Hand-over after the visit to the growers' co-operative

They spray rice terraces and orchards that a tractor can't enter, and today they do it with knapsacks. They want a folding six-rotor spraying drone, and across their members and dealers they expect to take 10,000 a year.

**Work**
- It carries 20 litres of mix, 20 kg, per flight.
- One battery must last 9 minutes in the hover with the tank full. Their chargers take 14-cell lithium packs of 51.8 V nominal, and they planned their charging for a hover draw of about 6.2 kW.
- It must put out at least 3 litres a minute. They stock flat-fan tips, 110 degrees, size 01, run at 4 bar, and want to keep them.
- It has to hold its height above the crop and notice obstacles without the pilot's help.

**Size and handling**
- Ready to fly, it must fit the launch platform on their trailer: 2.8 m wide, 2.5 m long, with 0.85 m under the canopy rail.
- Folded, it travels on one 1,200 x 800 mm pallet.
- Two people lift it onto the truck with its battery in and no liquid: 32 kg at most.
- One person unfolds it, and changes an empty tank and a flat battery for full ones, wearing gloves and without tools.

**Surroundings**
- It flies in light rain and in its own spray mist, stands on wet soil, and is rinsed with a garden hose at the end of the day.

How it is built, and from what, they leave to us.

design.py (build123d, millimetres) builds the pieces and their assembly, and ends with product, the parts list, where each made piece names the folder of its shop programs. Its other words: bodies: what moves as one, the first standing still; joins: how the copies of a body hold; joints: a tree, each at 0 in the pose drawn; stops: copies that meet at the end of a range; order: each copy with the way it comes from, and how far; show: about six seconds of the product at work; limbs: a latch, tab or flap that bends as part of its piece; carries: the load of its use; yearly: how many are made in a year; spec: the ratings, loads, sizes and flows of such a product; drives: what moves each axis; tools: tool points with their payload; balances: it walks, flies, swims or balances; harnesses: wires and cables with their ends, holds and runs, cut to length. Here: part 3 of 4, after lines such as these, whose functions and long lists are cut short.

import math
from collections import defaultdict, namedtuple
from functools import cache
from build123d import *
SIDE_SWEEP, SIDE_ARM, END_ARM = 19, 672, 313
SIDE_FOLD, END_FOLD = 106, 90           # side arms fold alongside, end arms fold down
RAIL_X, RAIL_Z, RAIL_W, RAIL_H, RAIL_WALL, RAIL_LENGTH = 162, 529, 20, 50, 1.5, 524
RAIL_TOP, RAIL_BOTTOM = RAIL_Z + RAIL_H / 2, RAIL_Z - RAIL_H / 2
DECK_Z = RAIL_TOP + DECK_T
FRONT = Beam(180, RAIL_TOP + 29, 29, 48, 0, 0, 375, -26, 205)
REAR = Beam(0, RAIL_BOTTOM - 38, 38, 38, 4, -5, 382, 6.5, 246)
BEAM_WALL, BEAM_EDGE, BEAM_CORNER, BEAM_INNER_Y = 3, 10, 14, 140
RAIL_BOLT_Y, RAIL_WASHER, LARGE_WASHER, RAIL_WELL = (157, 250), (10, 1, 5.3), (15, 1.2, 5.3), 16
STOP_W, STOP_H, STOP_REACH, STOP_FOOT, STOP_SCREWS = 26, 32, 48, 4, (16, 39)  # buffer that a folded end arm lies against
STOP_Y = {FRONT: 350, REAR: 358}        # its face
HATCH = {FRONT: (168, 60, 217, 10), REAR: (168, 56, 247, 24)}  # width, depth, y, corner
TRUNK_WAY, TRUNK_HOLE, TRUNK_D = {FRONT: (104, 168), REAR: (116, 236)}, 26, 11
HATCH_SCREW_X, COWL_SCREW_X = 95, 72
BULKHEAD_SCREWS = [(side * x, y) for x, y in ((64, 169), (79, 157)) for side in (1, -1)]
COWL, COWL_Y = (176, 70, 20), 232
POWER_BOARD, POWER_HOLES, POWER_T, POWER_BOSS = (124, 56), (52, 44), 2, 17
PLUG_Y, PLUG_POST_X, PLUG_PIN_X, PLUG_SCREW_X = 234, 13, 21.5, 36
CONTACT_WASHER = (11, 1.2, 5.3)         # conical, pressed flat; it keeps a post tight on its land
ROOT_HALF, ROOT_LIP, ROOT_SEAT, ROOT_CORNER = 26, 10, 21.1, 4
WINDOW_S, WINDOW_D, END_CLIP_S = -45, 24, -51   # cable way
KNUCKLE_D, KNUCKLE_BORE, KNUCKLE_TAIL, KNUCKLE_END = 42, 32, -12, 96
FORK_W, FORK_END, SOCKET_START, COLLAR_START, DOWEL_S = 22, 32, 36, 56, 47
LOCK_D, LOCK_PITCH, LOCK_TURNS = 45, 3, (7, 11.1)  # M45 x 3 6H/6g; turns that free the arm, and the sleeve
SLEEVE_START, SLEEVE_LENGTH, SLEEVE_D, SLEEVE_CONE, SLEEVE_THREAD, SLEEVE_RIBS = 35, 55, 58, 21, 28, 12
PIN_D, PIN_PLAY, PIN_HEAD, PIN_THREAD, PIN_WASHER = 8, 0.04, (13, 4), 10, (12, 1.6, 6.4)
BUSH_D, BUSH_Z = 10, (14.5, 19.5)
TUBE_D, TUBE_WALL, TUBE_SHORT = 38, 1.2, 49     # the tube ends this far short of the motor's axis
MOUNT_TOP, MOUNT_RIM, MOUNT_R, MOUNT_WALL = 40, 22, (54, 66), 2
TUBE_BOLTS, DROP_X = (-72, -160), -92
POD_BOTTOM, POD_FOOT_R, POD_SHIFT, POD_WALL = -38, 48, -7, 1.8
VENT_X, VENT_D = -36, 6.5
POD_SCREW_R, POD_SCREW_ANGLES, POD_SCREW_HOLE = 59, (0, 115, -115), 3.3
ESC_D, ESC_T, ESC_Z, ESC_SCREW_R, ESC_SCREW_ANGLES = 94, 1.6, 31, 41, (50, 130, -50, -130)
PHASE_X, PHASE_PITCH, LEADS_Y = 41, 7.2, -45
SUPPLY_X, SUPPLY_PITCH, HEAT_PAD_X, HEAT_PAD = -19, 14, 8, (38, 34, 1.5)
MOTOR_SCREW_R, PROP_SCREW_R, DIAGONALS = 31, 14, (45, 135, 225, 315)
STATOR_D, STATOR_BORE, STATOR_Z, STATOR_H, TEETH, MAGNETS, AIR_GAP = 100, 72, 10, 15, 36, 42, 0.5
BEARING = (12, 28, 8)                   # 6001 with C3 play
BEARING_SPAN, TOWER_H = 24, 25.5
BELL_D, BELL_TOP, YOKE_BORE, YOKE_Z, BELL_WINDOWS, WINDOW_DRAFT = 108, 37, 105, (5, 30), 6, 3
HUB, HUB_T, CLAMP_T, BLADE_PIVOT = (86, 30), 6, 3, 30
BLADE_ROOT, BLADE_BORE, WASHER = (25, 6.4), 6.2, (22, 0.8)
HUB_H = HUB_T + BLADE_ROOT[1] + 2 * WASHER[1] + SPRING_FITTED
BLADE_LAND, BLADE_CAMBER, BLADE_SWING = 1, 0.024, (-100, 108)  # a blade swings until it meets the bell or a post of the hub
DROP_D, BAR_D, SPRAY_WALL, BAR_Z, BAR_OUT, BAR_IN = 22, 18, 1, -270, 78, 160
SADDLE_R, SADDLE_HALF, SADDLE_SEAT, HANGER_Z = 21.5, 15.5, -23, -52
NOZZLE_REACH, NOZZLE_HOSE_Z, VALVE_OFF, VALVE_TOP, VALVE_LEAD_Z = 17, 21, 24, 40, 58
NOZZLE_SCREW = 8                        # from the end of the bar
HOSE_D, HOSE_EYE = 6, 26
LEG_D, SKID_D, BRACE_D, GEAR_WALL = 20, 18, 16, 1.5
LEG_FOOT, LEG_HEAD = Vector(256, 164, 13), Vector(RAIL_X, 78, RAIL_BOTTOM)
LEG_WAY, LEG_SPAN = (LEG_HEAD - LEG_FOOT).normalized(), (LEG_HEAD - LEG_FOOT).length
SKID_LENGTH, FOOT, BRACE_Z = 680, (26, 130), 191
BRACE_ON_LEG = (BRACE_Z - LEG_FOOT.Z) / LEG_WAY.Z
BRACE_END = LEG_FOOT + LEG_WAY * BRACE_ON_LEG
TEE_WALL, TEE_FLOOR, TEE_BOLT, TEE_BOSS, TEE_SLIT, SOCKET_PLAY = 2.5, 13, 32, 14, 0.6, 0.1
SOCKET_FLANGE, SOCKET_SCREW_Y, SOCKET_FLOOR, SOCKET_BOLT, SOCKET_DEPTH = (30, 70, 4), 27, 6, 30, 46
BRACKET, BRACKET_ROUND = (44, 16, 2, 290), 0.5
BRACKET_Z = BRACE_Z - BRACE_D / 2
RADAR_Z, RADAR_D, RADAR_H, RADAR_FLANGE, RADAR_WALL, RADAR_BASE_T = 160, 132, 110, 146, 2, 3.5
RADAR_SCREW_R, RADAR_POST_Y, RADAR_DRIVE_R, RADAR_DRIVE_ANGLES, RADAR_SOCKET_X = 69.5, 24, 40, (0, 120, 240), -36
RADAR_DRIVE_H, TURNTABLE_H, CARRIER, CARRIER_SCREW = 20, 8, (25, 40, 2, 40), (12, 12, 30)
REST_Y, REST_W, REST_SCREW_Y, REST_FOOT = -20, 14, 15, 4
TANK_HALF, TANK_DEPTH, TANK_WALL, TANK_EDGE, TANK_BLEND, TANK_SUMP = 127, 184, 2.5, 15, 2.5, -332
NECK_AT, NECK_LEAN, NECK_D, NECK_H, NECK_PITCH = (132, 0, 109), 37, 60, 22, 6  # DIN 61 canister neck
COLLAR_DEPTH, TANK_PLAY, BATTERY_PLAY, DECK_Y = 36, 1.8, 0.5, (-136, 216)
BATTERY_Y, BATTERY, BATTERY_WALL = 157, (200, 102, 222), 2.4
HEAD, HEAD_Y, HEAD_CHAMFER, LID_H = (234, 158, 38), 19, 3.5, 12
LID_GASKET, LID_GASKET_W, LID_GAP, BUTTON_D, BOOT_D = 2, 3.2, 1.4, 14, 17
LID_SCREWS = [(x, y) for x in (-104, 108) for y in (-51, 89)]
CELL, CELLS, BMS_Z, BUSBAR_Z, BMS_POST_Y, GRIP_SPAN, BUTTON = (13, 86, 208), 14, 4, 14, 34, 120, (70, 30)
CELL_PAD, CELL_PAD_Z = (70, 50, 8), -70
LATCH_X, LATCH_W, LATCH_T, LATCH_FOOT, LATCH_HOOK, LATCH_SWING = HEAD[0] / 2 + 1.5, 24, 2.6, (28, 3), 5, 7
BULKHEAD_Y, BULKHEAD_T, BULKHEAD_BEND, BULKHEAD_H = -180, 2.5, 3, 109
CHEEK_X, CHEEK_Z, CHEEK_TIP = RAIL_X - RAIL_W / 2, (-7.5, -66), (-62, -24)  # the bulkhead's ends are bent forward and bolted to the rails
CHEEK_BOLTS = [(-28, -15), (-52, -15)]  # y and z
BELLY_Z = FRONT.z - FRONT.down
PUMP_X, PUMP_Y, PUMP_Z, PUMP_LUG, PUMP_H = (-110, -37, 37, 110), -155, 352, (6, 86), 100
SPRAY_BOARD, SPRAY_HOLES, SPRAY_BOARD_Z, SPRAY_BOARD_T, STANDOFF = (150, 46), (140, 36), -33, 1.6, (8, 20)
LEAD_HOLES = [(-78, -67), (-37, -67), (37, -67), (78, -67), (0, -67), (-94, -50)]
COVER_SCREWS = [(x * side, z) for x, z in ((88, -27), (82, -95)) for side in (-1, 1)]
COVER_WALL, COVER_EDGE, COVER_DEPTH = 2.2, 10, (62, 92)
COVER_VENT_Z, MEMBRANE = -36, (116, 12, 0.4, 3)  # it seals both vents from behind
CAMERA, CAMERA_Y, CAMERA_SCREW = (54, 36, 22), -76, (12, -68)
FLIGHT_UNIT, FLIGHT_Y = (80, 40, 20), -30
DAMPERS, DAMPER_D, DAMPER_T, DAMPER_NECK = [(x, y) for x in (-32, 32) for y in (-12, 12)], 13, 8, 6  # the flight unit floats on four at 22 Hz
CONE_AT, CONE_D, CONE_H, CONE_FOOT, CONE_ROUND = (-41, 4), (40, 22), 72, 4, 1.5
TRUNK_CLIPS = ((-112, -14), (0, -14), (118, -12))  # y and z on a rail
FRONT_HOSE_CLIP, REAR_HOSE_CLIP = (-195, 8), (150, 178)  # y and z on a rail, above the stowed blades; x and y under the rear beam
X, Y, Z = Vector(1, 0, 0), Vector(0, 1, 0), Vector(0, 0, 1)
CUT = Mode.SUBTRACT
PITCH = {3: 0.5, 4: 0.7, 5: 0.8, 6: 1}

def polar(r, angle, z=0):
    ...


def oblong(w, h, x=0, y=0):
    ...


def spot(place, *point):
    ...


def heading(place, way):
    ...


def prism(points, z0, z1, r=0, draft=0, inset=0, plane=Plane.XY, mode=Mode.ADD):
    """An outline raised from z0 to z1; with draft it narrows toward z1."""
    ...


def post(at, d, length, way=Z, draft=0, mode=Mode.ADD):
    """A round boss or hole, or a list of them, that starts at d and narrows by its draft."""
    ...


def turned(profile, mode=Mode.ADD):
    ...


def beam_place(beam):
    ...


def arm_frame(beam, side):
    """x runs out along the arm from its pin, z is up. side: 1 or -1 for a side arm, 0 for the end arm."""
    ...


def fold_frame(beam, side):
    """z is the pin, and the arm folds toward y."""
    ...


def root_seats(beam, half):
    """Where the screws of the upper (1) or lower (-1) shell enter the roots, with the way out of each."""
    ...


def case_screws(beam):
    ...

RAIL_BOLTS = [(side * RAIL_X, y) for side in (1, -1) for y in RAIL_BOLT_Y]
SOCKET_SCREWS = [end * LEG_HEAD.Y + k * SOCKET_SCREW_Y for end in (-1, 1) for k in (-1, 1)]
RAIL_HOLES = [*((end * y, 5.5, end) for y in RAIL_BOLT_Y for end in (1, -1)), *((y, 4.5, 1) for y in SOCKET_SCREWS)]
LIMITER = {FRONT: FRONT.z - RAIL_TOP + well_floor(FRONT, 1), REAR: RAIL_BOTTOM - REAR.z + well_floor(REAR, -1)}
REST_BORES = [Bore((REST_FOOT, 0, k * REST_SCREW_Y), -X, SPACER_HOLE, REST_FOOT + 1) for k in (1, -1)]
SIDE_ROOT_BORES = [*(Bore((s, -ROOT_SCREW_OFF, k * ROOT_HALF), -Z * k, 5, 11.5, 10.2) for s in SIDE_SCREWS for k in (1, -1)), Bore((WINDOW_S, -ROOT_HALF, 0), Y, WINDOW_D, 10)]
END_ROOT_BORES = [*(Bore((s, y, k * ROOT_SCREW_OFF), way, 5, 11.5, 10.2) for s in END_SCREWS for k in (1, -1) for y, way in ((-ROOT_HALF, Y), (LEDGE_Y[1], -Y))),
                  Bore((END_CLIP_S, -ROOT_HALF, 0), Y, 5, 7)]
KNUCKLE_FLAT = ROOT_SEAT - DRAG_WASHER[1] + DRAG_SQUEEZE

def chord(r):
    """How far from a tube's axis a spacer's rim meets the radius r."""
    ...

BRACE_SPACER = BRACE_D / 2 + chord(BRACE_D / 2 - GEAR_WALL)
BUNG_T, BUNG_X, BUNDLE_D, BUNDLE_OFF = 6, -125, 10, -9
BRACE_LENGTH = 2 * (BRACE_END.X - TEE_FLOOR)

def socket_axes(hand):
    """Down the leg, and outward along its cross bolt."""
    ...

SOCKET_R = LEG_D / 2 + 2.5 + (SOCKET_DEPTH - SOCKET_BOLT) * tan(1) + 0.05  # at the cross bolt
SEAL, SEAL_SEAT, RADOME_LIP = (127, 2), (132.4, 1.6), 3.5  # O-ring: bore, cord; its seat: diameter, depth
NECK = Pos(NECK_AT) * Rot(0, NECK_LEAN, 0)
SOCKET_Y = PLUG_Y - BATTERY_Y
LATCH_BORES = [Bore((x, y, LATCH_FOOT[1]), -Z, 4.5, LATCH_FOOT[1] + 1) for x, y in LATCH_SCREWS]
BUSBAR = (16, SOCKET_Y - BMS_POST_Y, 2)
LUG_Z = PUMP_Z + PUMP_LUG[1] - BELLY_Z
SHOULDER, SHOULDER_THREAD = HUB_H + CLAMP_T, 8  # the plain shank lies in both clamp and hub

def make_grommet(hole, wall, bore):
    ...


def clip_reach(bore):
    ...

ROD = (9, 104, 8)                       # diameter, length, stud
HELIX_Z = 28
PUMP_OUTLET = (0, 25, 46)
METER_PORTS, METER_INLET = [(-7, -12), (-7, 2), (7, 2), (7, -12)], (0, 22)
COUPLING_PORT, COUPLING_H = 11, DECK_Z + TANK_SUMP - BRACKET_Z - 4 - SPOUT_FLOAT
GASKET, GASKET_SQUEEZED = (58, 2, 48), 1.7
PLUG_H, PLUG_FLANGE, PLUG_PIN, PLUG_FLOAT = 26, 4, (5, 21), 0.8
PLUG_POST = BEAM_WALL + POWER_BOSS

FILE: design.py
def make_damper():
    neck, r = DAMPER_NECK / 2, DAMPER_D / 2
    foot = [(1.5, -BULKHEAD_T - 2), (neck, -BULKHEAD_T - 2), (neck + 0.8, -BULKHEAD_T), (neck, -BULKHEAD_T), (neck, 0), (r - 2, 0), (r, DAMPER_T / 3)]
    hollow = [(r - 0.9, DAMPER_T / 3), (r - 2.4, 0.9), (1.5, 0.9)]
    with BuildPart() as ball:
        turned([*hollow, *foot, *((x, DAMPER_T - z) for x, z in reversed(hollow + foot))])
    return ball.part


def make_pad(width, length, thick, corner):
    with BuildPart() as pad:
        prism(oblong(width, length), 0, thick, corner)
    return pad.part


def make_boot(hole, wall, bore, rise):
    """A grommet that is closed on the outside."""
    with BuildPart() as boot:
        add(make_grommet(hole, wall, bore))
        post((0, 0, -1.5), hole, rise, -Z, 20)
    return boot.part


def make_flight_unit():
    with BuildPart() as unit:
        prism(oblong(*FLIGHT_UNIT[:2]), 0, FLIGHT_UNIT[2], 4)
        chamfer(unit.edges().group_by(Axis.Z)[-1], 1)
        post([(x, y, 0) for x, y in DAMPERS], DAMPER_NECK, BULKHEAD_T, mode=CUT)
        post([(x, y, BULKHEAD_T) for x, y in DAMPERS], DAMPER_NECK + 3, 3, mode=CUT)
    return unit.part


def make_camera():
    width, depth, height = CAMERA
    with BuildPart() as camera:
        prism(oblong(width, height, 0, height / 2), -depth / 2, depth / 2, 4, plane=Plane.XZ)
        post((0, -depth / 2, height / 2), 16, 4, -Y)
        post((0, -depth / 2 - 4, height / 2), 12, 2, Y, 30, CUT)
        prism(oblong(116, 11, 0, 15), -depth / 2, 8 - depth / 2, 2, plane=Plane.XZ)
        for k in (1, -1):
            post((k * CAMERA_SCREW[0], CAMERA_SCREW[1] - CAMERA_Y, 0), 3, 8, mode=CUT)
    return camera.part


# ---------------------------------------------------------------- where each copy goes, what carries it, and when it is fitted
places, bodies = defaultdict(list), defaultdict(list, frame=[])
joins, joints, limbs, stops, drives, groups = [], [], [], [], [], []
Arm = namedtuple("Arm", "name beam side spin rotor_angle")
ARMS = [Arm("front right", FRONT, -1, -1, 19), Arm("nose", FRONT, 0, 1, 0), Arm("front left", FRONT, 1, -1, -19),
        Arm("rear left", REAR, -1, 1, 19), Arm("tail", REAR, 0, -1, 0), Arm("rear right", REAR, 1, 1, -19)]
FITTED = defaultdict(dict)              # the copies of each arm that the wiring refers to


class Bench:
    """A sub-assembly: fit() places a copy, and notes its body and its step in the order."""

    def __init__(self, name=None, body="frame"):
        self.name, self.body, self.steps = name, body, []

    def fit(self, piece, place, way=Z, travel=40, body=None, to=(), how="glue"):
        """way: where it comes from, in its own frame. to: the copies that it is joined to."""
        places[piece].append(place)
        copy = f"{piece}-{len(places[piece])}"
        bodies[body or self.body].append(copy)
        joins.extend([copy, other, how] for other in to)
        if way is None:
            self.steps[-1]["put"].append(copy)
        else:
            self.steps.append({"put": [copy], **({"from": heading(place, way), "travel": travel} if self.steps else {})})
        return copy

    def take(self, other, way=Z, travel=0, path=()):
        """path: several straight moves, from its place outward."""
        groups.append({"group": other.name, "steps": other.steps})
        way_in = {"path": path} if path else {"from": way, "travel": travel}
        self.steps.append({"put": ["@" + other.name], **(way_in if self.steps else {})})


def facing(at, out, across=None):
    return Plane(origin=at, z_dir=out, x_dir=across).location


def fit_clip(bench, bore, to, at, out, along=Y):
    """Pushes a clip into its hole, and gives it as a hold for the wiring."""
    clip = bench.fit({HOSE_D: "Hose clip", BUNDLE_D: "Cable clip", TRUNK_D: "Trunk clip"}[bore], facing(at, out, along), travel=15, to=[to], how="press")  # its fins bend in the hole and spring out behind it
    return {"by": clip, "at": at + out * clip_reach(bore), "along": along}


def joint(name, kind, on, place, axis=Z, **more):
    joints.append({"name": name, "type": kind, "on": on, "moves": name, "at": place.position, "axis": heading(place, axis), **more})


FLIP, ALONG_X = Rot(180, 0, 0), Rot(0, 90, 0)
NOSE, SHELF_Z = Pos(0, BULKHEAD_Y, BELLY_Z), BULKHEAD_T - BULKHEAD_H


def arm_length(arm):
    return SIDE_ARM if arm.side else END_ARM


def arm_place(arm):
    return beam_place(arm.beam) * arm_frame(arm.beam, arm.side)


def fold_place(arm):
    return beam_place(arm.beam) * fold_frame(arm.beam, arm.side)


def motor_place(arm):
    return arm_place(arm) * Pos(arm_length(arm), 0, 0)


def body_side(arm):
    """1 for an arm on the +x side, -1 for one on the other."""
    return arm.side if arm.beam == REAR else -arm.side


def forward(arm):
    """The side of a side arm, along its own y, that faces the nose."""
    return 1 if heading(arm_place(arm), Y).Y < 0 else -1


def tee_place(arm):
    return motor_place(arm) * Pos(DROP_X, 0, BAR_Z) * Rot(0, 0, 90 - 90 * forward(arm))


def hose_rings(arm):
    """Each ring's eye is turned from under the tube toward the nose."""
    rings = ((172, 20), (368, 60), (434, 40)) if arm.beam == FRONT else ((172, 0), (425, 45))
    return [arm_place(arm) * Pos(s, 0, 0) * Rot(turn * forward(arm), 0, 0) * ALONG_X for s, turn in rings]

def build_motor(arm):
    bench, rotor = Bench(f"{arm.name} motor", f"{arm.name} fold"), f"{arm.name} rotor"
    base = motor_place(arm) * Pos(0, 0, MOUNT_TOP)
    spun = base * Rot(0, 0, arm.rotor_angle)
    foot, inner = bench.fit("Motor base", base), []
    for z in (BEARING_SPAN - BEARING[2], 0):
        bench.fit("Bearing outer ring", base * Pos(0, 0, z), -Z, to=[foot], how="press")
        inner.append(bench.fit("Bearing inner ring", base * Pos(0, 0, z), None, body=rotor))
        if z:
            bench.fit("Bearing spacer", base * Pos(0, 0, BEARING[2]), -Z)
            bench.fit("Inner spacer", base * Pos(0, 0, BEARING[2]), -Z, body=rotor)
    stator = bench.fit("Stator", base * Pos(0, 0, STATOR_Z), to=[foot])
    side = Bench(f"{arm.name} bell", rotor)
    bell = side.fit("Bell", spun)
    side.fit("Motor shaft", spun, travel=50, to=[bell, *inner], how="press")
    magnets = side.fit("Magnet ring", spun, -Z, to=[bell])
    bench.take(side, heading(base, Z), 45)
    bench.fit("Shaft washer", base * FLIP, body=rotor)
    bench.fit("Screw M5x10", base * FLIP * Pos(0, 0, 1.2), body=rotor)
    joint(rotor, "hinge", bench.body, base, Z * arm.spin)
    drives.append({"joint": rotor, "by": [stator, magnets], "rated": 3.6, "peak": 6.3, "speed": 3050 * 6, "brake": False})
    FITTED[arm]["stator"] = stator
    return bench


def build_arm(arm):
    bench, fitted = Bench(f"{arm.name} arm", f"{arm.name} fold"), FITTED[arm]
    along, fold, motor = arm_place(arm), fold_place(arm), motor_place(arm)
    fitted["knuckle"] = knuckle = bench.fit("Knuckle", fold)
    for turn in (Rot(), FLIP):
        bench.fit("Hinge bush", fold * turn * Pos(0, 0, BUSH_Z[0]), travel=15, to=[knuckle], how="press")
        bench.fit("Drag washer", fold * turn * Pos(0, 0, KNUCKLE_FLAT), travel=15, to=[knuckle])
    fitted["tube"] = pipe = bench.fit("Side tube" if arm.side else "End tube", along * Pos(SOCKET_START, 0, 0) * ALONG_X, travel=70, to=[knuckle])
    bench.fit("Dowel", fold * Pos(DOWEL_S, 0, -20), travel=50, to=[knuckle], how="press")
    fitted["wedge"] = bench.fit("Lock wedge", fold * Rot(-90, 0, 0), travel=15, to=[knuckle])
    fitted["sleeve"] = bench.fit("Lock sleeve", along * Pos(SLEEVE_START, 0, 0) * ALONG_X, travel=arm_length(arm), body=f"{arm.name} sleeve")
    fitted["bung"] = bench.fit("Bung", along * Pos(arm_length(arm) + BUNG_X, 0, 0) * ALONG_X, travel=90, to=[pipe], how="press")
    if arm.side:
        fitted["rings"] = [bench.fit("Hose ring", place, travel=480, to=[pipe], how="press") for place in hose_rings(arm)]
    drive = Bench(f"{arm.name} drive", bench.body)
    fitted["mount"] = drive.fit("Motor mount", motor)
    drive.fit("Phase grommet", motor * Pos(0, LEADS_Y, MOUNT_TOP) * FLIP, -Z, to=[fitted["mount"]], how="snap")
    drive.take(build_motor(arm), heading(motor, Z), 30)
    for angle in DIAGONALS:
        drive.fit("Screw M4x10", motor * Pos(polar(MOTOR_SCREW_R, angle, MOUNT_TOP - MOUNT_WALL)) * FLIP)
    bench.take(drive, heading(motor, Z), 40)
    for x in TUBE_BOLTS:
        bench.fit("Clamp spacer", motor * Pos(x, 0, -chord(TUBE_D / 2)), -Z, to=[pipe])
    if arm.side:
        bench.fit("Valve grommet", motor * Pos(DROP_X, 0, -TUBE_D / 2), -Z, to=[pipe], how="snap")
    hanger = bench.fit("Hanger" if arm.side else "Saddle", motor, -Z)
    for x in TUBE_BOLTS:
        bench.fit("Screw M4x50", motor * Pos(x, 0, SADDLE_SEAT) * FLIP, travel=90)
    bench.fit("Thermal pad", motor * Pos(HEAT_PAD_X, 0, ESC_Z), -Z, to=[fitted["mount"]])
    fitted["controller"] = bench.fit("Speed controller", motor * Pos(0, 0, ESC_Z) * FLIP)
    for angle in ESC_SCREW_ANGLES:
        bench.fit("Screw M3x8", motor * Pos(polar(ESC_SCREW_R, angle, ESC_Z - ESC_T)) * FLIP)
    if arm.side:
        bench.take(build_spray_bar(arm, hanger), heading(motor, -Z), 50)
    joint(f"{arm.name} sleeve", "screw", bench.body, along * Pos(COLLAR_START, 0, 0), X, pitch=LOCK_PITCH, range=[0, 360 * LOCK_TURNS[1]], comes_out=True)
    return bench


def build_spray_bar(arm, hanger):
    bench, fitted = Bench(f"{arm.name} spray bar", f"{arm.name} fold"), FITTED[arm]
    tee, bar = tee_place(arm), motor_place(arm) * Pos(DROP_X, 0, BAR_Z)
    block = bench.fit("Spray tee", tee)
    pipe = bench.fit("Spray bar", bar * Pos(-BAR_IN, 0, 0) * ALONG_X, -Z, 120, to=[block])
    drop = bench.fit("Drop tube", tee * Pos(0, 0, BAR_D / 2), to=[block, hanger])
    fitted["valve"] = bench.fit("Spray valve", tee, travel=240, to=[drop], how="clamp")
    bench.fit("Valve grommet", tee * facing((0, DROP_D / 2, VALVE_LEAD_Z), -Y), -Z, to=[drop], how="snap")
    fitted["nozzles"] = []
    for place in (bar * Pos(BAR_OUT + NOZZLE_REACH, 0, 0), bar * Pos(-BAR_IN - NOZZLE_REACH, 0, 0) * Rot(0, 0, 180)):
        fitted["nozzles"].append((bench.fit("Nozzle body", place, X), place))
        bench.fit("Nozzle cap", place, None)
        bench.fit("Screw 2.9x9.5", place * Pos(-NOZZLE_REACH - NOZZLE_SCREW, 0, -BAR_D / 2) * FLIP)
    return bench


def stowed(arm):
    """Sleeve undone, and both blades laid side by side over the arm, turned a little away from the body."""
    turn = 90 - arm.rotor_angle * arm.spin - 10 * arm.side * arm.spin
    return {f"{arm.name} sleeve": 360 * LOCK_TURNS[0], f"{arm.name} rotor": turn, f"{arm.name} blade 1": 90, f"{arm.name} blade 2": -90}


def hang_arm(bench, arm):
    fold, fitted = fold_place(arm), FITTED[arm]
    bench.take(build_arm(arm), heading(fold, X), 90)
    bench.fit("Hinge pin", fold * (FLIP if arm.side > 0 else Rot()) * Pos(0, 0, ROOT_HALF), travel=80)
    cheek = fold * (Rot() if arm.side > 0 else FLIP) * Pos(0, 0, ROOT_HALF)
    bench.fit("Washer M6", cheek)
    fitted["nut"] = bench.fit("Nut M6", cheek * Pos(0, 0, PIN_WASHER[1]))
    if arm.side:  # the plugs pass the bare window; the slit grommet then closes round the wires
        grommet = bench.fit("Root grommet", fold * facing((WINDOW_S, -ROOT_HALF, 0), Y), -Z, 12, to=[fitted["root"]], how="snap")
        fitted["hold"] = {"by": grommet, "at": spot(fold, WINDOW_S, 4 - ROOT_HALF), "along": heading(fold, Y), "after": grommet}
    first = stowed(arm)
    if arm.side and arm.beam == FRONT:
        behind = next(other for other in ARMS if other.beam == REAR and other.side == -arm.side)
        first |= {**stowed(behind), f"{behind.name} fold": SIDE_FOLD}
    joint(f"{arm.name} fold", "hinge", "frame", fold, range=[0, SIDE_FOLD if arm.side else END_FOLD], after=first, holds_by=[fitted["sleeve"], fitted["root"]])
    stops.append({"joint": f"{arm.name} fold", "at": 0, "between": [fitted["knuckle"], fitted["root"]]})
    if arm.side:
        stops.append({"joint": f"{arm.name} fold", "at": SIDE_FOLD, "between": [fitted["tube"], FITTED[body_side(arm)]["rest"]]})


def build_beam(beam, name):
    bench, frame = Bench(f"{name.lower()} beam"), beam_place(beam)
    arms = [arm for arm in ARMS if arm.beam == beam]
    roof = bench.fit(f"{name} upper shell", frame)
    board = frame * Pos(0, beam.board_y, beam.up - PLUG_POST) * Rot(0, 180, 0)
    FITTED[beam]["board"] = bench.fit("Power board", board)
    for x, y in oblong(*POWER_HOLES):
        bench.fit("Screw 2.9x9.5", board * Pos(x, y, POWER_T))
    if beam == REAR:
        bench.fit("Battery plug", frame * Pos(0, PLUG_Y, beam.up))
        for k in (1, -1):
            land = board * Pos(k * PLUG_POST_X, PLUG_Y - beam.board_y, POWER_T)
            bench.fit("Screw 4.2x13", frame * Pos(k * PLUG_SCREW_X, PLUG_Y, beam.up + PLUG_FLANGE), travel=60)
            bench.fit("Contact washer", land)
            bench.fit("Screw M5x12", land * Pos(0, 0, CONTACT_WASHER[1]))
    for arm in arms:
        fold, fitted, side = fold_place(arm), FITTED[arm], Bench(f"{arm.name} root")
        fitted["root"] = side.fit("Side root" if arm.side else "End root", fold)
        if not arm.side:
            fitted["hold"] = fit_clip(side, BUNDLE_D, fitted["root"], spot(fold, END_CLIP_S, -ROOT_SEAT), heading(fold, Y), heading(fold, X)) | {"after": f"@{arm.name} arm"}
        bench.take(side, -Z, 70)
        if arm.side and beam == FRONT:
            seat = fold * Pos(*CONE_AT, 0)
            fitted["cone"] = seat = facing(seat.position + Z * beam.up, Z, heading(seat, Y).cross(Z))
            aerial = Bench(f"{arm.name} antenna")
            cone = aerial.fit("Antenna cone", seat)
            fitted["helix"] = aerial.fit("Satellite antenna", seat, -Z, 80, to=[cone])
            bench.take(aerial, Z, 20)
    for at, out in root_seats(beam, 1):
        cone = beam == FRONT and abs(at.X) > ROOT_HALF
        bench.fit("Screw M5x16" if cone else "Screw M5x12", frame * facing(at + out * (BEAM_WALL + CONE_FOOT * cone), out), travel=90 if cone else 50)
    for arm in arms:
        hang_arm(bench, arm)
    for side in (1, -1) * (beam == REAR):
        way = frame * Pos(side * TRUNK_WAY[beam][0], TRUNK_WAY[beam][1], beam.up) * FLIP
        grommet = bench.fit("Trunk grommet", way, -Z, to=[roof], how="snap")
        FITTED[side]["roof"] = {"by": grommet, "at": spot(way, 0, 0, BEAM_WALL / 2), "along": Z, "after": grommet}
    floor = bench.fit(f"{name} lower shell", frame, -Z, 70)
    for side in (1, -1) * (beam == REAR):
        FITTED[side][REAR].append(fit_clip(bench, HOSE_D, floor, spot(frame, side * REAR_HOSE_CLIP[0], REAR_HOSE_CLIP[1], -beam.down), -Z))
    for at, out in root_seats(beam, -1):
        bench.fit("Screw M5x12", frame * facing(at + out * BEAM_WALL, out))
    for x, y in case_screws(beam):
        bench.fit("Screw 4.2x13", frame * Pos(x, y, -BEAM_WALL) * FLIP, travel=65)
    return bench


def leg_line(side, end):
    """A leg's foot, its way up, and the outward way square to it."""
    foot, way = (Vector(side * v.X, end * v.Y, v.Z) for v in (LEG_FOOT, LEG_WAY))
    return foot, way, (X * side - way * way.X * side).normalized()


def brace_across(end):
    """Square to a brace and its two legs, away from the tank."""
    return Vector(0, end * LEG_WAY.Z, -LEG_WAY.Y).normalized()


def bolt_tee(bench, at, across):
    bench.fit("Screw M4x35", facing(at + across * TEE_BOSS, across))
    bench.fit("Nut M4", facing(at - across * TEE_BOSS, -across), travel=12)


def build_side(side):
    """One rail's pair of legs, with their skid."""
    bench = Bench("right gear" if side > 0 else "left gear")
    square = Vector(side * LEG_WAY.Z, 0, -LEG_WAY.X).normalized()
    skid = bench.fit("Skid", facing((side * LEG_FOOT.X, -SKID_LENGTH / 2, LEG_FOOT.Z), Y, square))
    for end in (-1, 1):
        foot, way, out = leg_line(side, end)
        low, high = facing(foot, Vector(way.X, 0, way.Z), Y * end), facing(foot + way * BRACE_ON_LEG, -out, way)
        bench.fit("Foot", facing((foot.X, end * SKID_LENGTH / 2, foot.Z), -Y * end), -Z, 140, to=[skid], how="press")
        bench.fit("Skid tee A", low, Y)
        FITTED[side, end]["leg"] = leg = bench.fit("Leg", facing(foot + way * TEE_FLOOR, way, out))
        bench.fit("Skid tee B", low, -Y)
        bench.fit("Brace tee A", high, Y)
        bench.fit("Brace tee B", high, -Y)
        for at, across in ((foot, square), (foot + way * TEE_BOLT, square), (high.position, brace_across(end))):
            bolt_tee(bench, at, across)
        head = foot + way * LEG_SPAN
        socket = Pos(head) * Rot(0, 0, 90 - 90 * side)
        bench.fit("Leg socket A" if side * end > 0 else "Leg socket B", socket, -socket_axes(side * end)[0], 50, to=[leg])
        bench.fit("Screw M4x35", facing(head - way * SOCKET_BOLT + out * SOCKET_R, out))
        bench.fit("Nut M4", facing(head - way * SOCKET_BOLT - out * SOCKET_R, -out), travel=15)
    return bench


def build_airframe(bench):
    left, right = build_side(-1), build_side(1)
    bench.take(left)
    for end in (-1, 1):
        FITTED[end]["brace"] = bench.fit("Brace", facing((end * BRACE_LENGTH / 2, end * BRACE_END.Y, BRACE_Z), -X * end, Z), -Z * end)
    bench.take(right, X, 40)
    for side in (1, -1):
        for end in (-1, 1):
            bolt_tee(bench, Vector(side * (BRACE_END.X - TEE_BOLT), end * BRACE_END.Y, BRACE_Z), brace_across(end))
        centre = Pos(side * RAIL_X, 0, RAIL_Z)
        beam = bench.fit("Right rail" if side > 0 else "Left rail", centre)
        for end in (-1, 1):
            bench.fit("Rail plug", centre * facing((0, end * RAIL_LENGTH / 2, 0), Y * end, X), to=[beam], how="press")
        for y, _, face in RAIL_HOLES:
            bench.fit("Crush sleeve", centre * facing((0, y, face * (RAIL_WALL - RAIL_H / 2)), Z * face), travel=55, to=[beam])
        for y, z in CHEEK_BOLTS:
            bench.fit("Cheek spacer", NOSE * facing((side * (CHEEK_X + RAIL_WALL), y, z), X * side), to=[beam])
        FITTED[side]["trunk"] = [fit_clip(bench, TRUNK_D, beam, spot(centre, -side * RAIL_W / 2, y, z), -X * side) for y, z in TRUNK_CLIPS]
        FITTED[side][FRONT] = [fit_clip(bench, HOSE_D, beam, spot(centre, side * RAIL_W / 2, *FRONT_HOSE_CLIP), X * side)]
        FITTED[side][REAR] = [fit_clip(bench, HOSE_D, beam, spot(centre, -side * RAIL_W / 4, 0, -RAIL_H / 2), -Z)]
        rest = centre * facing((side * RAIL_W / 2, REST_Y, 0), -Y * side, X * side)
        FITTED[side]["rest"] = bench.fit("Arm rest", rest, X)
        for bore in REST_BORES:
            bench.fit("Rest spacer", rest * facing(bore.at, -X), -Z, 90)
            bench.fit("Screw M4x30", rest * facing(bore.at, X), travel=90)
            bench.fit("Nut M4", rest * facing((-RAIL_W, *bore.at[1:]), -X), travel=12)
    bench.fit("Bay frame", Pos(0, 0, DECK_Z), travel=60)
    for side in (1, -1):
        for y in SOCKET_SCREWS:
            bench.fit("Screw M4x65", Pos(side * RAIL_X, y, DECK_Z), travel=80)
            bench.fit("Nut M4", Pos(side * RAIL_X, y, RAIL_BOTTOM - SOCKET_FLANGE[2]) * FLIP, travel=12)
    bench.take(build_beam(REAR, "Rear"), Y, 200)
    bench.take(build_beam(FRONT, "Front"), Z, 120)
    for x, y in RAIL_BOLTS:
        bench.fit("Rear limiter", Pos(x, y, RAIL_BOTTOM) * FLIP, travel=90)
        bench.fit("Large washer M5", Pos(x, y, RAIL_BOTTOM - LIMITER[REAR]) * FLIP, travel=50)
        bench.fit("Screw M5x100", Pos(x, y, REAR.z - BEAM_WALL) * FLIP, travel=140)
        if y > DECK_Y[1]:
            bench.fit("Washer M5", Pos(x, y, RAIL_TOP))
        bench.fit("Nut M5", Pos(x, y, DECK_Z if y < DECK_Y[1] else RAIL_TOP + RAIL_WASHER[1]))
        bench.fit("Front limiter", Pos(x, -y, RAIL_TOP), travel=70)
        bench.fit("Large washer M5", Pos(x, -y, RAIL_TOP + LIMITER[FRONT]))
        bench.fit("Screw M5x90", Pos(x, -y, FRONT.z + BEAM_WALL), travel=130)
        bench.fit("Washer M5", Pos(x, -y, RAIL_BOTTOM) * FLIP, travel=15)
        bench.fit("Nut M5", Pos(x, -y, RAIL_BOTTOM - RAIL_WASHER[1]) * FLIP, travel=15)


def build_radar(bench):
    radar, top = Bench("radar"), Pos(0, 0, RADAR_Z)
    radar.fit("Radar base", top)
    radar.fit("Drive seal", top * Pos(0, 0, SEAL_SEAT[1] / 2), -Z)
    drive = radar.fit("Radar drive", top, -Z)
    under = top * Pos(0, 0, -RADAR_DRIVE_H - TURNTABLE_H)
    table = radar.fit("Radar turntable", under, None, body="radar")
    for angle in RADAR_DRIVE_ANGLES:
        radar.fit("Screw M3x8", top * Pos(polar(RADAR_DRIVE_R, angle, RADAR_BASE_T)))
    carrier = under * Rot(0, 180, 0)  # its upright face lies on the axis, so that it and the downward array balance the level array
    radar.fit("Antenna carrier", carrier, body="radar")
    for k in (1, -1):
        radar.fit("Screw M3x8", carrier * Pos(k * CARRIER_SCREW[0], CARRIER_SCREW[1], CARRIER[2]), travel=50, body="radar")
    radar.fit("Radar antenna", under * Pos(0, 0, -CARRIER_SCREW[2] - 8), -Y, 90, body="radar")
    for k in (1, -1):
        radar.fit("Screw M3x8", carrier * facing((k * CARRIER_SCREW[0], CARRIER[2], CARRIER_SCREW[2]), Y), body="radar")
    radar.fit("Radar seal", top * Pos(0, 0, -SEAL_SEAT[1] / 2), -Z, 110)
    radar.fit("Radome", top, -Z, 120)
    for angle in DIAGONALS:
        radar.fit("Screw M3x8", top * Pos(polar(RADAR_SCREW_R, angle, -RADOME_LIP)) * FLIP, travel=120)
    radar.fit("Radar bracket", Pos(0, 0, BRACKET_Z))
    radar.fit("Coupling", Pos(0, 0, BRACKET_Z))
    for k in (1, -1):
        radar.fit("Screw M4x16", Pos(0, k * RADAR_POST_Y, BRACKET_Z + 3), travel=50)
    bench.take(radar, -Z, 45)
    for end in (-1, 1):
        bench.fit("Brace spacer", Pos(0, end * BRACE_END.Y, BRACE_Z + BRACE_D / 2 - BRACE_SPACER), to=[FITTED[end]["brace"]])
        bench.fit("Screw M4x25", Pos(0, end * BRACE_END.Y, BRACKET_Z - BRACKET[2]) * FLIP)
        bench.fit("Nut M4", Pos(0, end * BRACE_END.Y, BRACE_Z + BRACE_D / 2))
    joint("radar", "hinge", "frame", under * Pos(0, 0, RADAR_DRIVE_H))
    drives.append({"joint": "radar", "by": [drive, table], "rated": 0.03, "peak": 0.08, "speed": 900 * 6, "brake": False})


def build_nose(bench):
    nose = Bench("avionics")
    plate = nose.fit("Bulkhead", NOSE)
    for piece, points in (("Board standoff", oblong(*SPRAY_HOLES, 0, SPRAY_BOARD_Z)), ("Cover standoff", COVER_SCREWS)):
        for x, z in points:
            nose.fit(piece, NOSE * facing((x, BULKHEAD_T, z), -Y), -Z, to=[plate], how="press")  # self-clinching: the knurled head sinks into the sheet
    for x, z in LEAD_HOLES:
        nose.fit("Lead grommet", NOSE * facing((x, BULKHEAD_T, z), -Y), -Z, to=[plate], how="snap")
    board = NOSE * facing((0, BULKHEAD_T - STANDOFF[0], SPRAY_BOARD_Z), -Y, X)
    nose.fit("Spray board", board, travel=90)
    for x, y in oblong(*SPRAY_HOLES):
        nose.fit("Screw M3x8", board * Pos(x, y, SPRAY_BOARD_T))
    nose.fit("Flow meter", Pos(0, PUMP_Y, PUMP_Z), Y)
    for k, x in enumerate(PUMP_X, 1):
        place = Pos(x, PUMP_Y, PUMP_Z)
        drives.append({"joint": f"pump {k}", "by": [nose.fit("Pump", place, Y), nose.fit("Pump rotor", place, None, body=f"pump {k}")], "rated": 0.08, "peak": 0.2, "speed": 3600 * 6, "brake": False})
        joint(f"pump {k}", "hinge", "frame", place * Pos(0, 0, PUMP_H / 2))
    for x in (*PUMP_X, 0):
        for k in (1, -1):
            nose.fit("Screw M3x8", NOSE * facing((x + k * PUMP_LUG[0], 0, LUG_Z), -Y), travel=90)
    balls = [nose.fit("Damper", NOSE * Pos(x, FLIGHT_Y + y, SHELF_Z), travel=15, to=[plate], how="snap") for x, y in DAMPERS]
    nose.fit("Flight unit", NOSE * Pos(0, FLIGHT_Y, SHELF_Z + DAMPER_T), travel=12, to=balls, how="snap")
    nose.fit("Camera", NOSE * Pos(0, CAMERA_Y, SHELF_Z))
    for k in (1, -1):
        nose.fit("Screw M3x8", NOSE * Pos(k * CAMERA_SCREW[0], CAMERA_SCREW[1], -BULKHEAD_H) * FLIP)
    bench.take(nose, path=[-Z * 5, -Y * 200])
    for side in (1, -1):
        for y, z in CHEEK_BOLTS:
            bench.fit("Screw M4x30", NOSE * facing((side * (CHEEK_X + RAIL_W), y, z), X * side))
            bench.fit("Nut M4", NOSE * facing((side * (CHEEK_X - BULKHEAD_T), y, z), -X * side), travel=12)
    for x, y in BULKHEAD_SCREWS:
        FITTED["nose"]["screw"] = bench.fit("Screw 4.2x13", Pos(x, -y, BELLY_Z - BULKHEAD_T) * FLIP)


def close_up(bench):
    cover = Bench("front cover")
    shell = cover.fit("Front cover", NOSE)
    cover.fit("Vent membrane", NOSE * facing((0, COVER_WALL - COVER_DEPTH[1], COVER_VENT_Z), Y, X), travel=100, to=[shell])
    bench.take(cover, path=[-Y * 45, -Z * 5, -Y * 80])
    for x, z in COVER_SCREWS:
        bench.fit("Screw M3x8", NOSE * facing((x, BULKHEAD_T - STANDOFF[1] - COVER_WALL, z), -Y), travel=90)
    cowl, hatch = beam_place(FRONT) * Pos(0, COWL_Y, FRONT.up), beam_place(REAR) * Pos(0, HATCH[REAR][2], -REAR.down)
    bench.fit("Cowl", cowl)
    bench.fit("Rear cover", hatch, -Z)
    for k in (1, -1):
        bench.fit("Screw 2.9x9.5", cowl * Pos(k * COWL_SCREW_X, 10, 2))
        bench.fit("Screw 4.2x13", hatch * Pos(k * HATCH_SCREW_X, 0, -2.2) * FLIP)
    for arm in (arm for arm in ARMS if not arm.side):
        seat = beam_place(arm.beam) * Pos(0, STOP_Y[arm.beam], -arm.beam.down)
        stops.append({"joint": f"{arm.name} fold", "at": END_FOLD, "between": [FITTED[arm]["wedge" if arm.beam == FRONT else "sleeve"], bench.fit("End stop", seat, -Z)]})
        for y in STOP_SCREWS:
            bench.fit("Screw 4.2x13", seat * Pos(0, -y, -STOP_FOOT) * FLIP, travel=50)
    for arm in ARMS:
        motor, pod = motor_place(arm), Bench(f"{arm.name} pod", f"{arm.name} fold")
        shell = pod.fit("Pod", motor)
        pod.fit("Red lens" if arm.beam == FRONT else "Smoked lens", motor, X, to=[shell])
        if arm.side and arm.beam == FRONT:
            FITTED[arm]["rod"] = pod.fit("Radio antenna", motor * Pos(0, 0, POD_BOTTOM), -Z)
            pod.fit("Antenna nut", motor * Pos(0, 0, POD_BOTTOM + POD_WALL), travel=70)
        for x in [VENT_X] if "rod" in FITTED[arm] else [VENT_X, 0]:
            pod.fit("Breather", motor * Pos(x, 0, POD_BOTTOM), -Z, to=[shell], how="snap")
        pod.fit("Pod seal", motor, travel=60, to=[shell])
        bench.take(pod, heading(motor, -Z), 70)
        for angle in POD_SCREW_ANGLES:
            bench.fit("Screw 2.9x9.5", motor * Pos(polar(POD_SCREW_R, angle, MOUNT_RIM + MOUNT_WALL)), travel=70, body=pod.body)


def fit_propeller(line, arm):
    rotor = f"{arm.name} rotor"
    bench = Bench(f"{arm.name} propeller", rotor)
    hub = motor_place(arm) * Pos(0, 0, MOUNT_TOP + BELL_TOP) * Rot(0, 0, arm.rotor_angle)
    pivots = [hub * Rot(0, 0, turn) * Pos(BLADE_PIVOT, 0, HUB_T) for turn in (0, 180)]
    bench.fit("Blade hub", hub)
    for k, pivot in enumerate(pivots, 1):  # the blades are a pair, matched in static moment to 5 g mm
        middle = pivot * Pos(0, 0, WASHER[1] + BLADE_ROOT[1] / 2)
        bench.fit("Blade washer", pivot)
        wing = bench.fit("Blade CCW" if arm.spin > 0 else "Blade CW", middle, body=f"{arm.name} blade {k}")
        washer = bench.fit("Blade washer", middle * Pos(0, 0, BLADE_ROOT[1] / 2))
        bench.fit("Blade spring", middle * Pos(0, 0, BLADE_ROOT[1] / 2 + WASHER[1]))
        joint(f"{arm.name} blade {k}", "hinge", rotor, middle, Z * arm.spin, range=BLADE_SWING, holds_by=[washer, wing])
    bench.fit("Blade clamp", hub * Pos(0, 0, HUB_H))
    for pivot in pivots:
        bench.fit("Blade bolt", pivot * Pos(0, 0, SHOULDER - HUB_T))
        bench.fit("Nut M5", pivot * Pos(0, 0, -HUB_T) * FLIP)
    line.take(bench, heading(hub, Z), 40)
    for angle in DIAGONALS:
        line.fit("Screw M4x25", hub * Pos(polar(PROP_SCREW_R, angle, HUB_H + CLAMP_T)), body=rotor)


def build_tank(bench):
    tank, seat = Bench("tank", "tank"), Pos(0, 0, DECK_Z)
    body = tank.fit("Tank", seat)
    tank.fit("Outlet valve", seat * Pos(0, 0, TANK_SUMP), -Z, 50, to=[body], how="weld")
    for turn in (0, 180):
        tank.fit("Tank shoe", seat * Rot(0, 0, turn), -Z, to=[body], how="weld")
    mouth = seat * NECK * Pos(0, 0, NECK_H)
    tank.fit("Cap gasket", mouth, body="cap")
    joins.append([tank.fit("Tank cap", mouth * Pos(0, 0, GASKET_SQUEEZED), travel=24, body="cap"), "Cap gasket-1", "press"])
    tank.steps[-1] |= {"lead": NECK_PITCH, "at": mouth.position}
    bench.take(tank, Z, 460)
    joint("tank", "slide", "frame", seat, range=[0, 380], comes_out=True)
    joint("cap", "screw", "tank", mouth, pitch=NECK_PITCH, range=[0, 1080], comes_out=True)
    stops.append({"joint": "tank", "at": 0, "between": [body, "Bay frame-1"]})


def build_battery(bench):
    pack, seat = Bench("battery", "battery"), Pos(0, BATTERY_Y, DECK_Z)
    case = pack.fit("Battery case", seat)
    stack, cells = Bench("cell stack", "battery"), []
    for k in range(CELLS):
        cells.append(stack.fit("Cell", seat * Pos((k - (CELLS - 1) / 2) * CELL[0], 0, BATTERY_WALL - BATTERY[2]), X, to=[case]))
    stack.fit("Battery manager", seat * Pos(0, 0, BMS_Z), to=cells, how="solder")
    for out, half, cell in ((X, CELLS * CELL[0] / 2, -1), (-X, CELLS * CELL[0] / 2, 0), (Y, CELL[1] / 2, CELLS // 2), (-Y, CELL[1] / 2, CELLS // 2)):
        stack.fit("Cell pad", seat * facing(out * half + Z * CELL_PAD_Z, out, Z.cross(out)), to=[cells[cell]])
    pack.take(stack, Z, 280)
    pack.fit("Battery socket", seat * Pos(0, SOCKET_Y, 0), travel=80, to=[case])
    for k in (1, -1):
        pack.fit("Busbar", seat * Pos(k * PLUG_POST_X, (SOCKET_Y + BMS_POST_Y) / 2, BUSBAR_Z))
        for y in (BMS_POST_Y, SOCKET_Y):
            pack.fit("Screw M5x10", seat * Pos(k * PLUG_POST_X, y, BUSBAR_Z + BUSBAR[2]))
    lid, top = Bench("battery lid", "battery"), seat * Pos(0, 0, HEAD[2])
    cover = lid.fit("Battery lid", top)
    lid.fit("Lid gasket", top * Pos(0, 0, -LID_GASKET), -Z, to=[cover])
    lid.fit("Button boot", top * Pos(*BUTTON, LID_H) * FLIP, -Z, to=[cover], how="snap")
    lid.fit("Handle", top * Pos(0, 0, LID_H))
    for k in (1, -1):
        lid.fit("Screw M5x10", top * Pos(k * GRIP_SPAN / 2, 0, LID_H - BATTERY_WALL) * FLIP)
    pack.take(lid, Z, 30)
    for x, y in LID_SCREWS:
        pack.fit("Screw 3.5x13", top * Pos(x, y, BATTERY_WALL))
    bench.take(pack, Z, 430)
    foot = seat * Pos(LATCH_X, 0)
    latch = bench.fit("Battery latch", foot)
    for bore in LATCH_BORES:
        bench.fit("Screw 4.2x13", foot * Pos(bore.at), travel=80)
    limbs.append({"name": "battery latch", "of": latch, "box": [[-10, -LATCH_W, LATCH_FOOT[1] + 2], [10, LATCH_W, 80]], "at": spot(foot, LATCH_T / 2, 0, LATCH_FOOT[1] + 2), "axis": Y, "range": [0, LATCH_SWING]})
    joint("battery", "slide", "frame", seat, range=[0, 240], comes_out=True, after={"battery latch": LATCH_SWING}, holds_by="hand")  # lifted by its handle; let go, it drops to its seat
    stops.append({"joint": "battery", "at": 0, "between": [case, "Bay frame-1"]})


line = Bench()
build_airframe(line)
build_radar(line)
build_nose(line)
close_up(line)
for each in ARMS:
    fit_propeller(line, each)
build_tank(line)
build_battery(line)

# ---------------------------------------------------------------- wiring
# VBAT  51.8 V (58.8 V full), 124 A in the hover and 280 A for seconds: fourteen cells, the battery manager's fuse and switch, blade plug, rear power board.
#       Two trunks take half of it to the front power board. Each power board feeds three speed controllers, 20 A each and 46 A for seconds;
#       each controller drives its motor's three phases by their back EMF, and makes 12 V for its lamp and its spray valve.
# VFC   12 V, 0.7 A, for the flight unit alone: each power board has a fused 100 V converter, and diodes join the two.
# VAUX  51.8 V, 3 A (6.4 A with all pumps at their peak), behind an 8 A fuse on the front power board: the spray board, which has a 2 A fuse for each pump.
# +12V  from the spray board, a fuse to each outlet: flow meter, the camera (through the flight unit), and the radar, which has a converter of its own.
# CAN   the drive bus joins flight unit, six speed controllers and battery manager, and ends in 120 ohms on each power board.
#       The payload bus joins flight unit, spray board, flow meter and radar, and ends on the spray board and in the radar.
harnesses = []
ROTOR_AMPS, PHASE_AMPS, TRUNK_AMPS = 20, 28, 32
ARM_CUTS = {(FRONT, 1): (90, 620, 160), (FRONT, 0): (70, 275, 125), (REAR, 1): (86, 620, 145), (REAR, 0): (32, 270, 85)}  # plug to root, root to bung, bus plug to root
HOSE = {"kind": "PU hose 6x4 brown", "d": HOSE_D}
COAX = {"kind": "coax RG178", "d": 1.8}
FLIGHT = NOSE * Pos(0, FLIGHT_Y, SHELF_Z + DAMPER_T)


def plug(board, ref, **more):
    return {"board": board, "ref": ref, **more}


def port(copy, by, place, at, out, row=None, **more):
    return {"on": copy, "by": by, "at": spot(place, at), "out": heading(place, out), **({"row": heading(place, row)} if row else {}), **more}


def grip(copy, place, along=Z):
    return {"by": copy, "at": place.position, "along": heading(place, along)}


def harness(name, after, ends, runs, holds=None, wires=(), cables=()):
    harnesses.append({"name": name, "after": after, "ends": ends, "holds": holds or {}, "runs": runs, "wires": wires, "cables": cables})


def bus_pair(a, b, first=1, size="AWG26"):
    return [[net, f"{a}.{pin}", f"{b}.{pin}", f"{size} {colour}", 0.05] for pin, (net, colour) in enumerate((("CANH", "yellow"), ("CANL", "green")), first)]


def supply_pair(net, a, b, size, amps):
    return [[net, f"{a}.1", f"{b}.1", f"{size} red", amps], ["GND", f"{a}.2", f"{b}.2", f"{size} black", amps]]


def twisted(*via):
    return {"via": via, "cover": "twisted"}


def aerial_port(arm, y, keyed):
    return port("Flight unit-1", "SMA", FLIGHT, (body_side(arm) * FLIGHT_UNIT[0] / 2, y, FLIGHT_UNIT[2] / 2), X * body_side(arm), fitted_in_place=True, keyed=keyed)

def wire_arm(arm):
    fitted, board, k = FITTED[arm], FITTED[arm.beam]["board"], body_side(arm)
    fold, motor, controller = fold_place(arm), motor_place(arm), fitted["controller"]
    power, bus = {0: ("J2", "J7"), 1: ("J3", "J8"), -1: ("J4", "J9")}[arm.side]
    hung = f"@{arm.name} arm"  # the wires are drawn through the bare tube, the bung is slid over them, and the controller is soldered on before it is fitted
    ends = {"power": plug(board, power, keyed="label", after=hung), "bus": plug(board, bus, keyed="label", after=hung), "pads": plug(controller, "J1"), "node": plug(controller, "J3", fitted_in_place=True)}
    holds = {"root": fitted["hold"], "bung": grip(fitted["bung"], motor * Pos(BUNG_X + BUNG_T / 2, BUNDLE_OFF), X) | {"after": fitted["bung"]}}
    bow = [spot(fold, WINDOW_S - 20, -50)] * abs(arm.side)
    feed, span, stub = ARM_CUTS[arm.beam, abs(arm.side)]
    runs = [["power", feed, *bow, "root", span, spot(fold, 0, 10), spot(fold, 90, 0), spot(motor, TUBE_BOLTS[1], BUNDLE_OFF), "bung", 122, spot(motor, TUBE_BOLTS[0], BUNDLE_OFF), spot(motor, SUPPLY_X - 13, 0, 1), "pads"],
            twisted("bus", stub, *(at - Z * 9 for at in bow), "root"), twisted("bung", 125, spot(motor, TUBE_BOLTS[0], BUNDLE_OFF, -8), spot(motor, -30, -18, -2), "node")]
    wires = [["VBAT", "power.2", "pads.1", "6 mm2 silicone red", ROTOR_AMPS], ["GND", "power.1", "pads.2", "6 mm2 silicone black", ROTOR_AMPS], *bus_pair("bus", "node")]
    cables = []
    if "rod" in fitted:
        ends |= {"radio": aerial_port(arm, 0, "black sleeve"), "rod": port(fitted["rod"], "U.FL", motor, (0, 0, POD_BOTTOM + ROD[2]), Z, exit=heading(motor, Y))}
        runs += [["radio", 230, (k * 66, -210, 480), (k * 66, -214, 545), bow[0] - Z * 14, "root"], ["bung", 160, spot(motor, TUBE_BOLTS[0], -5, -12), spot(motor, -25, 14, -18), spot(motor, -8, 24, -26), "rod"]]
        cables = [{**COAX, "from": "radio", "to": "rod"}]
    harness(f"{arm.name} arm", fitted["sleeve"], ends, runs, holds, wires, cables)
    winding = port(fitted["stator"], "lead", motor, (0, LEADS_Y, MOUNT_TOP + STATOR_Z - 3), -Z, X, pitch=3)
    harness(f"{arm.name} phases", f"@{arm.name} motor", {"winding": winding, "pads": plug(controller, "J2")}, [["winding", 115, spot(motor, 0, LEADS_Y, ESC_Z - 4), spot(motor, 14, -42, 8), spot(motor, 36, -14, 6), "pads"]],
            wires=[[net, f"winding.{pin}", f"pads.{pin}", "4 mm2 PTFE black", PHASE_AMPS] for pin, net in enumerate("UVW", 1)])
    if "helix" in fitted:
        ends = {"receiver": aerial_port(arm, -12, "blue sleeve"), "helix": port(fitted["helix"], "lead", fitted["cone"], (0, 7, HELIX_Z), -Z)}
        harness(f"{arm.name} satellite lead", "@avionics", ends, [["helix", 290, spot(fitted["cone"], 0, 11, -3), (k * 135, -172, 588), (k * 76, -204, 556), (k * 66, -226, 490), "receiver"]], cables=[{**COAX, "from": "helix", "to": "receiver"}])


def hose(name, after, start, end, run, holds=None, kind=HOSE):
    harness(name, after, {"in": start, "out": end}, [["in", *run, "out"]], holds, cables=[{**kind, "from": "in", "to": "out"}])


def plumb_arm(arm):
    fitted, k = FITTED[arm], body_side(arm)
    motor, tee, valve = motor_place(arm), tee_place(arm), fitted["valve"]
    ends = {"driver": plug(fitted["controller"], "J4", fitted_in_place=True), "coil": port(valve, "lead", tee, (0, VALVE_OFF - 5, VALVE_TOP), Z, X)}
    way = [spot(motor, -40, 10, 2), spot(motor, TUBE_BOLTS[0], 7, -4), spot(motor, DROP_X, 0, -TUBE_D / 2), spot(tee, 0, -2, VALVE_LEAD_Z + 20), spot(tee, 0, DROP_D / 2, VALVE_LEAD_Z)]
    harness(f"{arm.name} valve lead", f"@{arm.name} spray bar", ends, [twisted("driver", 320, *way, "coil")], wires=[["+12V", "driver.1", "coil.1", "AWG26 red", 0.25], ["VALVE", "driver.2", "coil.2", "AWG26 black", 0.25]])
    for name, out, cut, (nozzle, place) in zip(("outer", "inner"), (forward(arm), -forward(arm)), (70, 150), fitted["nozzles"]):
        hose(f"{arm.name} {name} nozzle hose", f"@{arm.name} spray bar", port(valve, "fitting", tee, (15 * out, VALVE_OFF, NOZZLE_HOSE_Z), X * out), port(nozzle, "fitting", place, (-18, 0, NOZZLE_HOSE_Z), -X), [cut])
    holds = {f"clip {n}": clip for n, clip in enumerate(FITTED[k][arm.beam], 1)} | {f"ring {n}": grip(ring, place * Pos(HOSE_EYE, 0)) for n, (ring, place) in enumerate(zip(fitted["rings"], hose_rings(arm)), 1)}
    if arm.beam == FRONT:
        loop = [spot(motor, s, forward(arm) * y, z) for s, y, z in ((-130, 36, -10), (-64, 46, -46), (-46, 42, -110))]
        x, run = k * PUMP_X[3], [194, (k * 168, -136, 490), "clip 1", 236, (k * 250, -256, 541), "ring 1", 200, "ring 2", 68, "ring 3", 395, *loop]
    else:
        x, run = k * PUMP_X[2], [285, (k * 80, -130, 466), (k * 136, -108, 482), (k * 143, -50, 490), "clip 1", 205, (k * 141, 80, 466), "clip 2", 265, (k * 240, 250, 412), "ring 1", 256, "ring 2", 285]
    outlet = port(f"Pump-{PUMP_X.index(x) + 1}", "fitting", Pos(x, PUMP_Y, PUMP_Z), PUMP_OUTLET, Z)
    hose(f"{arm.name} delivery hose", FITTED["nose"]["screw"], outlet, port(valve, "fitting", tee, (0, VALVE_OFF + 3, VALVE_TOP + 8), Z), run, holds)


def lead_hole(number):
    x, z = LEAD_HOLES[number - 1]
    return {"wall": grip(f"Lead grommet-{number}", NOSE * Pos(x, BULKHEAD_T / 2, z), Y)}


def wire_body():
    front, rear, spray, last = FITTED[FRONT]["board"], FITTED[REAR]["board"], "Spray board-1", FITTED["nose"]["screw"]
    for k, name, refs in ((1, "right", ("J6", "J5")), (-1, "left", ("J5", "J6"))):
        ends = {"front": plug(front, refs[0], keyed="label", after="@front beam"), "rear": plug(rear, refs[1], keyed="label")}
        down = Vector(k * TRUNK_WAY[FRONT][0], -TRUNK_WAY[FRONT][1], BELLY_Z)
        runs = [["front", 145, down, "clip 1", 114, "clip 2", 120, "clip 3", 145, (k * 132, 200, 530), "roof", 46, "rear"]]
        wires = [["VBAT", "rear.2", "front.2", "8 mm2 silicone red", TRUNK_AMPS], ["GND", "rear.1", "front.1", "8 mm2 silicone black", TRUNK_AMPS]]
        if k > 0:
            ends |= {"front bus": plug(front, "J10", keyed="label", after="@front beam"), "rear bus": plug(rear, "J10", keyed="label")}
            runs += [twisted("front bus", 175, (60, -182, 556), down - X * 8, "clip 1"), twisted("roof", 195, (90, 236, 458), (0, 232, 452), "rear bus")]
            wires += [*bus_pair("front bus", "rear bus"), ["VFC", "rear bus.3", "front bus.3", "AWG24 orange", 0.7]]
        holds = {f"clip {n}": clip | {"after": "@rear beam"} for n, clip in enumerate(FITTED[k]["trunk"], 1)} | {"roof": FITTED[k]["roof"]}
        harness(f"{name} trunk", FITTED[ARMS[-1]]["nut"], ends, runs, holds, wires)
    harness("avionics supply", "@avionics", {"beam": plug(front, "J11"), "nose": plug(spray, "J1")}, [twisted("beam", 80, (-4, -222, 535), "nose")], wires=supply_pair("VAUX", "beam", "nose", "AWG18", 3))
    ends = {"beam": plug(front, "J12"), "unit": port("Flight unit-1", "lead", FLIGHT, (8, -8, FLIGHT_UNIT[2]), Z, X)}
    harness("flight unit supply", "@avionics", ends, [twisted("beam", 150, (12, -232, 520), "unit")], wires=supply_pair("VFC", "beam", "unit", "AWG24", 0.7) + bus_pair("beam", "unit", 3))
    roof, pack = beam_place(REAR) * Pos(0, PLUG_Y, REAR.up), Pos(0, BATTERY_Y, DECK_Z)
    ends = {"plug": port("Battery plug-1", "lead", roof, (0, 0, 0), -Z, X), "board": plug(rear, "J12", fitted_in_place=True)}
    data = [[net, f"plug.{pin}", f"board.{pin + 2}", size, amps] for pin, (net, _, _, size, amps) in enumerate(bus_pair("plug", "board"), 1)]
    harness("battery data lead", "Battery plug-1", ends, [twisted("plug", 125, spot(roof, -8, 20, -13), spot(roof, -18, 46, -20), spot(roof, -18, 32, -46), "board")], wires=data)
    ends = {"socket": port("Battery socket-1", "lead", pack, (0, SOCKET_Y, 6), Z, X), "manager": port("Battery manager-1", "JST GH 2", pack, (0, BMS_POST_Y - 14, BMS_Z + 2), Z, X)}
    harness("pack data lead", "Battery socket-1", ends, [twisted("socket", 90, "manager")], wires=bus_pair("socket", "manager"))

    meter, top = Pos(0, PUMP_Y, PUMP_Z), FLIGHT_UNIT[2]
    for n, (x, at) in enumerate(zip(PUMP_X, METER_PORTS), 1):
        pump, (inside, outside) = Pos(x, PUMP_Y, PUMP_Z), (45, 55) if n in (1, 4) else (39, 37)
        ends = {"board": plug(spray, f"J{n + 1}", fitted_in_place=True, keyed="length"), "pump": port(f"Pump-{n}", "lead", pump, (0, 4, PUMP_H), Z, X)}
        signals = [[f"PWM{n}", "board.3", "pump.3", "AWG26 white", 0.01], [f"TACHO{n}", "board.4", "pump.4", "AWG26 blue", 0.01]]
        harness(f"pump {n} lead", "Pump-4", ends, [["board", inside, "wall"], {"via": ["wall", outside, "pump"], "cover": "sleeve"}], lead_hole(n), supply_pair(f"PUMP{n}", "board", "pump", "AWG22", 0.6) + signals)
        hose(f"pump {n} suction hose", last, port("Flow meter-1", "fitting", meter, (*at, -12), -Z), port(f"Pump-{n}", "fitting", pump, (0, 0, -12), -Z), [195, spot(meter, (x + at[0]) / 2, at[1], -78)])
    ends = {"board": plug(spray, "J6", fitted_in_place=True, keyed="length"), "meter": port("Flow meter-1", "lead", meter, (0, 4, PUMP_H - 4), Z, X)}
    harness("flow meter lead", "Pump-4", ends, [twisted("board", 36, "wall"), {"via": ["wall", 40, "meter"], "cover": "sleeve"}], lead_hole(5), supply_pair("METER", "board", "meter", "AWG24", 0.1) + bus_pair("board", "meter", 3))
    ends = {"board": plug(spray, "J7", keyed="length"), "unit": port("Flight unit-1", "lead", FLIGHT, (24, -12, top), Z, X)}
    harness("flight unit lead", "Camera-1", ends, [twisted("board", 50, "unit")], wires=supply_pair("PAYLOAD", "board", "unit", "AWG24", 0.5) + bus_pair("board", "unit", 3))
    ends = {"unit": port("Flight unit-1", "M5 4", FLIGHT, (-8, -12, top), Z, X), "camera": port("Camera-1", "lead", NOSE, (8, CAMERA_Y + 4, SHELF_Z + CAMERA[2]), Z, X)}
    video = [["VIDEO+", "unit.3", "camera.3", "AWG26 white", 0.01], ["VIDEO-", "unit.4", "camera.4", "AWG26 blue", 0.01]]
    harness("camera lead", "Camera-1", ends, [twisted("unit", 88, "camera")], wires=supply_pair("+12V", "unit", "camera", "AWG26", 0.5) + video)

    coupling = Pos(0, 0, BRACKET_Z)
    hose("feed hose", last, port("Coupling-1", "fitting", coupling, (0, -18, COUPLING_PORT), -Y), port("Flow meter-1", "fitting", meter, (*METER_INLET, -12), -Z), [230, (0, -108, 222)], kind={"kind": "PU hose 10x7 black", "d": 10})
    foot, way, out = leg_line(-1, -1)
    behind = -brace_across(-1)
    holds = lead_hole(6) | {f"leg {n}": {"tie": FITTED[-1, -1]["leg"], "at": foot + way * up - out * (LEG_D / 2 + 2.4), "along": way} for n, up in ((1, 380), (2, 250))}
    holds |= {f"brace {n}": {"tie": FITTED[-1]["brace"], "at": Vector(x, -BRACE_END.Y, BRACE_Z) + behind * (BRACE_D / 2 + 2.4), "along": X} for n, x in ((1, -160), (2, -80))}
    ends = {"board": plug(spray, "J8", fitted_in_place=True, keyed="length"), "input": plug(spray, "J9", fitted_in_place=True), "switch": port("Coupling-1", "lead", coupling, polar(16, -130, 10), polar(1, -130), Z),
            "radar": port("Radar drive-1", "M8 4", Pos(0, 0, RADAR_Z), (RADAR_SOCKET_X, 0, 8), Z, exit=-Y)}
    runs = [twisted("board", 45, "wall"), twisted("input", 50, "wall"), {"via": ["wall", 182, (-108, -138, 478), (-156, -108, 440), "leg 1", 132, "leg 2", 90, "brace 1", 82, "brace 2", 145, "radar"], "cover": "sleeve"}, {"via": ["brace 2", 145, "switch"], "cover": "sleeve"}]
    level = [["LEVEL", "input.1", "switch.1", "AWG26 white", 0.01], ["GND", "input.2", "switch.2", "AWG26 black", 0.01]]
    harness("radar lead", last, ends, runs, holds, supply_pair("RADAR", "board", "radar", "AWG26", 1) + bus_pair("board", "radar", 3) + level)


for each in ARMS:
    wire_arm(each)
    if each.side:
        plumb_arm(each)
wire_body()


# ---------------------------------------------------------------- pieces
def copies(piece, shape):
    return [place * shape for place in places[piece]]


def thread(male, d, start, way, length, pitch=None):
    return {"male": male, "d": d, "pitch": pitch or PITCH[d], "from": Vector(start), "to": Vector(start) + way * length}


def tapped(bores):
    return [thread(False, bore.d, bore.at, bore.along, bore.tap) for bore in bores if bore.tap]


def bought(name, material, finish, grams, threads=()):
    return {"bought": name, "material": material, "finish": finish, "grams": grams, **({"threads": threads} if threads else {})}


NYLON, DIE_CAST, DRAWN = "PA6-GF30", "aluminium A380", "aluminium 6061-T6"
BLACK, ANODISED, PAINTED, RUBBER = "#23262d plastic", "black anodised", "#2b2e35 paint", "black rubber"
MADE = {
    "Front upper shell": (NYLON, BLACK), "Front lower shell": (NYLON, BLACK), "Rear upper shell": (NYLON, BLACK), "Rear lower shell": (NYLON, BLACK),
    "Cowl": ("ASA", "#565a62 plastic"), "Rear cover": ("ASA", BLACK), "Front cover": ("ASA", "#d8362b plastic"), "Antenna cone": ("ASA", BLACK),
    "Right rail": (DRAWN, ANODISED), "Left rail": (DRAWN, ANODISED), "Crush sleeve": (DRAWN, "aluminium"), "Bay frame": (NYLON, BLACK), "Arm rest": ("TPU", BLACK),
    "Front limiter": (DRAWN, "aluminium"), "Rear limiter": (DRAWN, "aluminium"), "End stop": ("TPU", BLACK), "Drag washer": ("PET", "white plastic"), "Lock wedge": (NYLON, BLACK),
    "Side root": (DRAWN, ANODISED, tapped(SIDE_ROOT_BORES)), "End root": (DRAWN, ANODISED, tapped(END_ROOT_BORES)),
    "Knuckle": ("aluminium 7075-T6", ANODISED, [thread(True, LOCK_D, X * KNUCKLE_END, -X, KNUCKLE_END - COLLAR_START, LOCK_PITCH)]),
    "Lock sleeve": (NYLON, BLACK, [thread(False, LOCK_D, Z * SLEEVE_THREAD, Z, SLEEVE_LENGTH - SLEEVE_THREAD, LOCK_PITCH)]),
    "Hinge pin": ("stainless steel 420", "stainless steel", [thread(True, 6, -Z * (2 * ROOT_HALF + PIN_THREAD), Z, PIN_THREAD)]),
